**Adaptor for bottle-top filters on wide-neck bottles**

**Who needs it**
- Laboratories that vacuum-filter media and solvents into glass bottles with a GL 56 neck. Their bottle-top filters have GL 45 sockets and do not fit.
- They need a reusable thread adaptor: GL 56 socket below, GL 45 neck above.

**What it must fit**
- Bottle: right-hand round thread, pitch 4 mm, at most 56.0 mm over the crests and 53.3 mm at the core. The thread may start right at the rim. The rim seals on a circle of about 50 mm, and the bottle's shoulder is 24 mm below it.
- Filter: GL 45 to DIN 168-1 (neck crests 44.3 to 45.0 mm, core at most 42.3 mm, pitch 4 mm). Its socket is 23.6 mm deep, with the gasket face 3 mm below the ceiling.
- GL 45 caps, lined or unlined, should also close it between runs. They have the same socket depth, and some have a plug for a 30 mm bore.

**Use**
- Works at 50 kPa below room pressure and survives a full vacuum (100 kPa) without lasting damage.
- Carries a filter and full funnel of 0.6 kg.
- Used from 4 to 40 °C.
- Each joint is closed by hand, in wet gloves, with no more than 2 N m.

**Cleaning**
- Steam at 121 °C for 20 minutes, or dry heat at 250 °C for 30 minutes, off the bottle.
- Withstands water, ethanol, bleach and common solvents. Nothing may leach into the filtrate.

**Size and mass**
- Raises the filter by no more than 30 mm.
- No more than 80 mm across, for one hand.
- No more than 150 g, to keep the bottle steady.

**Business**
- 1,500 a year.
- Premium labware: purity and a reliable seal come before price, but cost still counts.

# The design

**What the vacuum does to the joint**

The pump lowers the pressure inside both filter and bottle, so the atmosphere pushes the stack together. On a 50 mm seal circle, 50 kPa gives 0.05 × π/4 × 50² = 98 N, and a full vacuum gives 196 N. The funnel adds about 6 N. The threads therefore only have to start the seal. The harder demands are the heat, the solvents and a leak-tight face against glass.

**One piece or several**

A threaded shell with a soft gasket in its floor would seal easily. But the gasket is a second wetted material, and it has to survive both solvents and 250 °C. Common silicone and rubber rings do not cover that list, and a loose ring can be lost in washing. I make the whole adaptor from one material that is soft enough to seal on the glass by itself.

The GL 45 neck cannot sink into the socket, because the filter's skirt needs the space around it. So the two are stacked: a 21 mm socket, a 3 mm floor and a 24 mm neck, 48 mm in all. With 21 mm of that over the bottle's neck, the filter rises 27 mm.

**Why PTFE**

- Polypropylene bears steam but melts well below 250 °C.
- Stainless steel bears everything here except some bleach, but it needs a gasket. At this volume of 42 cm³ it would weigh 42 × 8 = 340 g, over twice the limit.
- PEEK takes the heat, but it is too stiff to settle into an uneven glass rim by hand, and it costs more.
- PTFE takes the heat and the chemicals, yields slightly on the rim and weighs 93 g.

Its price is creep, a large thermal movement and a slippery surface. The sizes below allow for the movement and the slipperiness; creep remains a weak spot.

**The socket and its seal**

The bottle's rim must meet the floor before anything else stops the collar. Three sizes see to that:

- The socket is 21 mm deep, so its mouth stays 3 mm above the bottle's shoulder.
- A relief 56.8 mm across and 4.5 mm wide lies beside the floor. A bottle thread that starts at the rim passes into it instead of jamming at the end of the groove. The threading tool also runs out there.
- The floor is flat from 39.4 to 56.0 mm across, so the 50 mm rim circle lands well inside it.

The thread is 56.5 mm at the roots and 53.8 mm at the crests. That leaves 0.5 mm on the diameter over the largest bottle. PTFE shrinks by roughly 0.5 % between 23 and 4 °C, including its jump near 19 °C, which takes about 0.3 mm. The socket still turns freely in the cold room. Full thread runs for 13.5 mm, or 3.4 turns. A 1.5 mm entry chamfer centres the glass.

The lead angle is atan(4 / (π × 55)) = 1.3°. PTFE's friction angle is about 3 to 6°, so the joint holds without a catch.

**The floor between socket and neck**

The neck stands inside the rim circle, so its load bends the floor. I treat the floor as a cantilever from the neck's face at radius 20.85 mm to the rim at 25 mm. A full vacuum gives 196 / (2π × 20.85) × 4.15 = 6.2 N mm per mm. At 3 mm thick the stress is 6 × 6.2 / 3² = 4.1 MPa, against a yield of about 10 MPa at room temperature. A 2 mm floor would see 9.3 MPa, which leaves almost nothing for creep.

**The neck and the filter's skirt**

The neck thread is 44.7 mm over the crests and 42.0 mm at the core, inside DIN 168-1. The filter's gasket face is 23.6 − 3 = 20.6 mm above the edge of its skirt. A neck of 20 mm would let the skirt land on the shoulder before the gasket touched. A 22 mm neck would do for the filter, with 1.4 mm left at first touch, and would keep the stack 2 mm lower. But an unlined cap, 23.6 mm deep, would land on the shoulder with 1.6 mm open above the neck.

The neck is therefore 24 mm long, as on a bottle. The cap's ceiling meets the end face with 24 − 23.6 = 0.4 mm left above the shoulder. The filter has 24 − 20.6 = 3.4 mm left at first touch. Its gasket is 3 mm thick, so the skirt stays 0.4 mm clear even with the gasket squeezed flat.

The end face is a flat ring from 31 to 41.7 mm. Its outer chamfer goes below the thread's core, so the groove never breaks into the sealing face. A relief of 41.7 mm beside the shoulder gives the tool its run-out.

**The passage**

The bore is 30 mm and straight for 5.5 mm below the 0.5 mm chamfer at the neck's end, for caps with a plug. From there it widens towards 34 mm at the floor, where the edge is rounded to R3. Filtrate running down the wall meets no upward-facing ledge.

**Gripping a slippery collar**

At 2 N m, a plain 65 mm collar needs 2,000 / 32.5 = 62 N around its edge. With friction of 0.1 that means about 600 N of total squeeze, too much for a wet glove. Six round ribs standing 1.75 mm proud give the fingers something to push against. They bring the collar to 68.5 mm across.

**Making 1,500 a year**

PTFE does not flow when melted, so injection moulding is out. I start from sintered tube, about 70 mm outside and 25 mm inside, and machine it:

1. The lathe faces, bores, relieves and threads the socket in one chucking, so floor and thread run true to each other.
2. The piece is turned round in soft jaws, and the neck is turned, relieved and threaded.
3. A 3.175 mm end mill cuts the collar's outline and ribs, 12 mm deep from each end. Cutting all 24 mm from one side would need a reach of over seven cutter diameters.

The process shapes the details. Rib roots are R1.7, just over the cutter's radius. The collar is first turned to 69 mm with its chamfers, which then bevel the rib ends. The thread has flat 1.3 mm roots from a groove insert, and its R0.9 crests are cut separately.

The cost is waste: 48 mm of this tube weighs about 350 g, and 93 g of it remains.

**Bought parts and order of assembly**

Only the tube is bought. The factory deburrs, washes and bags the body. The user screws it onto the upright bottle, then screws the filter onto the neck and connects the hose. After venting, the stack comes apart in reverse.

**Check against the brief**

| Target | Verdict |
|---|---|
| Fits the GL 56 bottle | Met on the given sizes: 0.5 mm free on the diameter |
| Fits GL 45 filters | Met: thread 44.7 / 42.0 mm, and the skirt stays at least 0.4 mm clear of the shoulder |
| GL 45 caps | Reach met: a 23.6 mm deep cap meets the end face with 0.4 mm left above the shoulder, and a lined one touches sooner. How well unlined caps seal there is to be tested, as are caps with a plug in the 30 mm bore |
| Seals at 50 kPa | To be tested |
| Survives 100 kPa | To be tested: 4.1 MPa in the floor from the vacuum alone; tightening adds to it, and PTFE creeps. The combined stress must be worked out before release, against the lower yield at 40 °C |
| 0.6 kg filter and funnel | Met: 6 N puts 4.1 × 6 / 196 = 0.13 MPa in the floor, against a yield of about 10 MPa |
| 4 to 40 °C | Threads stay free in the cold, and at 40 °C the neck grows to about 44.8 mm, within the 45.0 mm allowed; sealing at both ends is to be tested |
| 2 N m by hand, wet gloves | To be tested; about 1.5 N m below and 1 N m above are expected |
| 121 °C steam, 250 °C dry heat | Met by the material, which serves continuously up to about 260 °C; thread sizes after repeated baking are to be tested |
| Chemicals, no leaching | Chemicals met: every wetted face is bare PTFE. Leaching isn't shown: it needs virgin, unfilled tube and an extraction test on washed bodies |
| Raises filter by 30 mm at most | Met: 27 mm |
| 80 mm across at most | Met: 68.5 mm over the ribs |
| 150 g at most | Met: 93 g |
| 1,500 a year | Suits turning and milling |
| Cost | Not costed: 350 g of tube and the machine time per piece have yet to be priced |

Some weak spots remain:

- A joint left for days may need retightening, because PTFE creeps. How long it stays tight is still to be measured.
- The collar must be held while the filter is unscrewed, or the lower joint may open first.
- The body must cool before it is fitted, because hot PTFE swells and deforms.
- A radial scratch across either sealing face will leak.

design.py (build123d, millimetres) builds the pieces and their assembly, and ends with product, the parts list, where each made piece names the folder of its shop programs. Its other words: bodies: what moves as one, the first standing still; order: each copy with the way it comes from, and how far; yearly: how many are made in a year; spec: the ratings, loads, sizes and flows of such a product.

FILE: design.py
"""PTFE thread adaptor: a GL 56 socket for the bottle, a GL 45 neck for a bottle-top filter."""
from math import cos, radians, sin, tan

from build123d import *


HEIGHT = 48
COLLAR_D = 65
COLLAR_H = 24
MOUTH_CHAMFER = 1
BACK_CHAMFER = 0.5
CORNER_R = 0.4  # inside corners at floor and shoulder

RIBS = 6
RIB_R = 3
OVER_RIBS = 68.5
RIB_ROOT_R = 1.7  # suits the slimmest end mill that reaches the collar's middle from each end
BLANK_D = 69  # the collar as turned, before the ribs are milled
RISE = (BLANK_D - COLLAR_D) / 2  # the collar's chamfers run on so far and bevel the ribs

# Round GL thread form, DIN 168-1, right hand, single start
PITCH = 4
THREAD_DEPTH = 1.35
FLANK_ANGLE = 30
ROOT_WIDTH = 1.3  # flat, as the threading insert leaves it
CREST_R = 0.9  # cut as tangent facets within 0.04 of this round
TOPPING = 0.02  # the turned diameter takes this off the round crest
TURNS = 5
LEAD_IN = 1.5

# GL 56 socket, the bottle maker's own size: the bottle's rim seals on the flat floor
SOCKET_D = 56.5  # at the roots; still free on a 56.0 neck when shrunk at 4 C
SOCKET_CREST_D = SOCKET_D - 2 * THREAD_DEPTH
SOCKET_DEPTH = 21
SOCKET_RELIEF_D = SOCKET_CREST_D + 2 * LEAD_IN  # clears a bottle's thread right up to its rim
SOCKET_RELIEF_W = 4.5
SOCKET_THREAD_END = SOCKET_DEPTH - 0.7 * PITCH  # the groove runs out in the relief
SOCKET_THREAD_START = SOCKET_THREAD_END - TURNS * PITCH

NECK_D = 44.7
RELIEF_D = NECK_D - 2 * LEAD_IN
RELIEF_W = 8.5
NECK_THREAD_START = COLLAR_H + RELIEF_W - 1  # the groove runs out in the relief

# The passage has the GL 45 bore at the neck's end and widens toward the floor
BORE_D = 30
BORE_L = 6  # straight, for a cap's plug seal
BORE_CHAMFER = 0.5
OUTLET_D = 34
OUTLET_EDGE_R = 3

TILT = 24.9
ROLL = 75
LIFT = COLLAR_D / 2 * cos(radians(TILT)) + (COLLAR_H - BACK_CHAMFER) * sin(radians(TILT))
LYING = Pos(0, 0, LIFT) * Rot(0, 0, 180) * Rot(0, 90 + TILT, 0) * Rot(0, 0, ROLL)


def corner(sketch, r, z):
    return sketch.vertices().sort_by_distance((r, z))[0]


def thread_turn(crest_d, way):
    """One turn of the thread's groove, rising from z = 0; way is 1 in a socket and -1 on a neck."""
    root = crest_d / 2 + way * THREAD_DEPTH
    crest = crest_d / 2 - way * TOPPING
    flank_top = ROOT_WIDTH / 2 + (THREAD_DEPTH + TOPPING) * tan(radians(FLANK_ANGLE))
    edge = PITCH / 2 - TOPPING
    half = [(root, ROOT_WIDTH / 2), (crest, flank_top), (crest, edge), (crest - way, edge)]
    with BuildPart() as turn:
        with BuildLine():
            Helix(PITCH, PITCH, crest_d / 2)
        with BuildSketch(Plane.XZ) as groove:
            Polygon(*half, *[(r, -z) for r, z in reversed(half)], align=None)
            fillet([corner(groove, crest, z) for z in (flank_top, -flank_top)], CREST_R)
        sweep(is_frenet=True)
    return turn.part


def make_body():
    collar_r, blank_r, neck_r, relief_r = COLLAR_D / 2, BLANK_D / 2, NECK_D / 2, RELIEF_D / 2
    socket_r, floor_r, outlet_r, bore_r = SOCKET_CREST_D / 2, SOCKET_RELIEF_D / 2, OUTLET_D / 2, BORE_D / 2
    with BuildPart() as body:
        # Turned shape, mouth on z = 0
        with BuildSketch(Plane.XZ) as profile:
            Polygon((socket_r + LEAD_IN, 0), (collar_r - MOUTH_CHAMFER, 0),
                    (blank_r, MOUTH_CHAMFER + RISE), (blank_r, COLLAR_H - BACK_CHAMFER - RISE),
                    (collar_r - BACK_CHAMFER, COLLAR_H), (relief_r, COLLAR_H),
                    (relief_r, COLLAR_H + RELIEF_W), (neck_r, COLLAR_H + RELIEF_W + LEAD_IN),
                    (neck_r, HEIGHT - LEAD_IN), (relief_r, HEIGHT),
                    (bore_r + BORE_CHAMFER, HEIGHT), (bore_r, HEIGHT - BORE_CHAMFER),
                    (bore_r, HEIGHT - BORE_L), (outlet_r, SOCKET_DEPTH),
                    (floor_r, SOCKET_DEPTH), (floor_r, SOCKET_DEPTH - SOCKET_RELIEF_W),
                    (socket_r, SOCKET_DEPTH - SOCKET_RELIEF_W - LEAD_IN), (socket_r, LEAD_IN), align=None)
            fillet(corner(profile, outlet_r, SOCKET_DEPTH), OUTLET_EDGE_R)
            fillet([corner(profile, floor_r, SOCKET_DEPTH), corner(profile, relief_r, COLLAR_H)], CORNER_R)
        revolve(axis=Axis.Z)

        # Collar outline with its grip ribs
        with BuildSketch() as outline:
            Circle(collar_r)
            with PolarLocations(OVER_RIBS / 2 - RIB_R, RIBS):
                Circle(RIB_R)
            fillet([v for v in outline.vertices() if abs(Vector(v).length - collar_r) < 1e-6], RIB_ROOT_R)
        extrude(amount=HEIGHT, mode=Mode.INTERSECT)

        # Socket thread and neck thread
        for crest_d, way, start in ((SOCKET_CREST_D, 1, SOCKET_THREAD_START), (NECK_D, -1, NECK_THREAD_START)):
            turn = thread_turn(crest_d, way)
            for k in range(TURNS):
                with Locations((0, 0, start + k * PITCH)):
                    add(turn, mode=Mode.SUBTRACT)
    return body.part


def at(z, r=0):
    return [round(v, 2) for v in (LYING * Pos(0, r, z)).position]


def screwing(act, mate, seal, curve):
    """One hand grips the collar and the other the mate; curve is degrees against N mm."""
    # On the neck it is the filter that turns while the collar is held; the move is the same
    return {"act": act, "mate": mate, "from": curve[0][0], "to": curve[-1][0], "grip": "Body-1", "at": GRIP,
            "hold": mate, "by": ["thread friction", seal], "curve": curve,
            "source": "estimated from the threads and the usual hand torques for bottles"}


GRIP = at(COLLAR_H / 2, COLLAR_D / 2)
BOTTLE = ("GL56 neck", "the floor on the bottle's rim")
FILTER = ("GL45 cap", "the filter's gasket on the neck's end")

if __name__ == "__main__":
    assembly = Compound(children=[
        LYING * make_body(),  # Body-1
    ])

product = {
    "name": "GL 45 thread adaptor for a bottle-top filter",
    "yearly": 1500,
    "pieces": {"Body": {"folder": "body", "material": "PTFE", "finish": "white plastic", "threads": [
        {"male": False, "d": SOCKET_D, "pitch": PITCH, "from": [0, 0, 0], "to": [0, 0, SOCKET_DEPTH - SOCKET_RELIEF_W]},
        {"male": True, "d": NECK_D, "pitch": PITCH, "from": [0, 0, HEIGHT], "to": [0, 0, COLLAR_H + RELIEF_W]}]}},
    "bodies": {"adaptor": ["Body-1"]},
    "order": [{"put": ["Body-1"]}],
    "spec": {
        "grams": 93,  # worked out from the sizes
        "mates": [["Body-1", "GL45 neck"]],
        "wetted": ["Body-1"],
        "meets": ["water", "ethanol", "bleach", "autoclave"],
        "range_c": [-200, 250],  # the unscrewed piece
        "bar": 1,  # this and the two below are vacuum inside, given as pressure differences
        "loads": [{"in": "Body-1", "bar": 1}],
        "flows": [{"of": "water", "bar": 0.5, "in": at(HEIGHT - 1), "out": at(1), "bore": BORE_D}],
        "acts": [
            {"act": "lift", "mate": "bench", "from": 0, "to": 100, "grip": "Body-1", "at": GRIP, "by": ["weight"],
             "curve": [[0, 0.91], [100, 0.91]], "source": "worked"},
            screwing("screw cap: adaptor onto the bottle", *BOTTLE, [[0, 10], [1430, 30], [1440, 1500]]),
            screwing("screw cap: filter onto the neck", *FILTER, [[0, 10], [1020, 30], [1080, 1000]]),
            screwing("unscrew cap: filter off the neck", *FILTER, [[1080, 500], [1020, 30], [0, 10]]),
            screwing("unscrew cap: adaptor off the bottle", *BOTTLE, [[1440, 750], [1430, 30], [0, 10]]),
        ],
    },
}
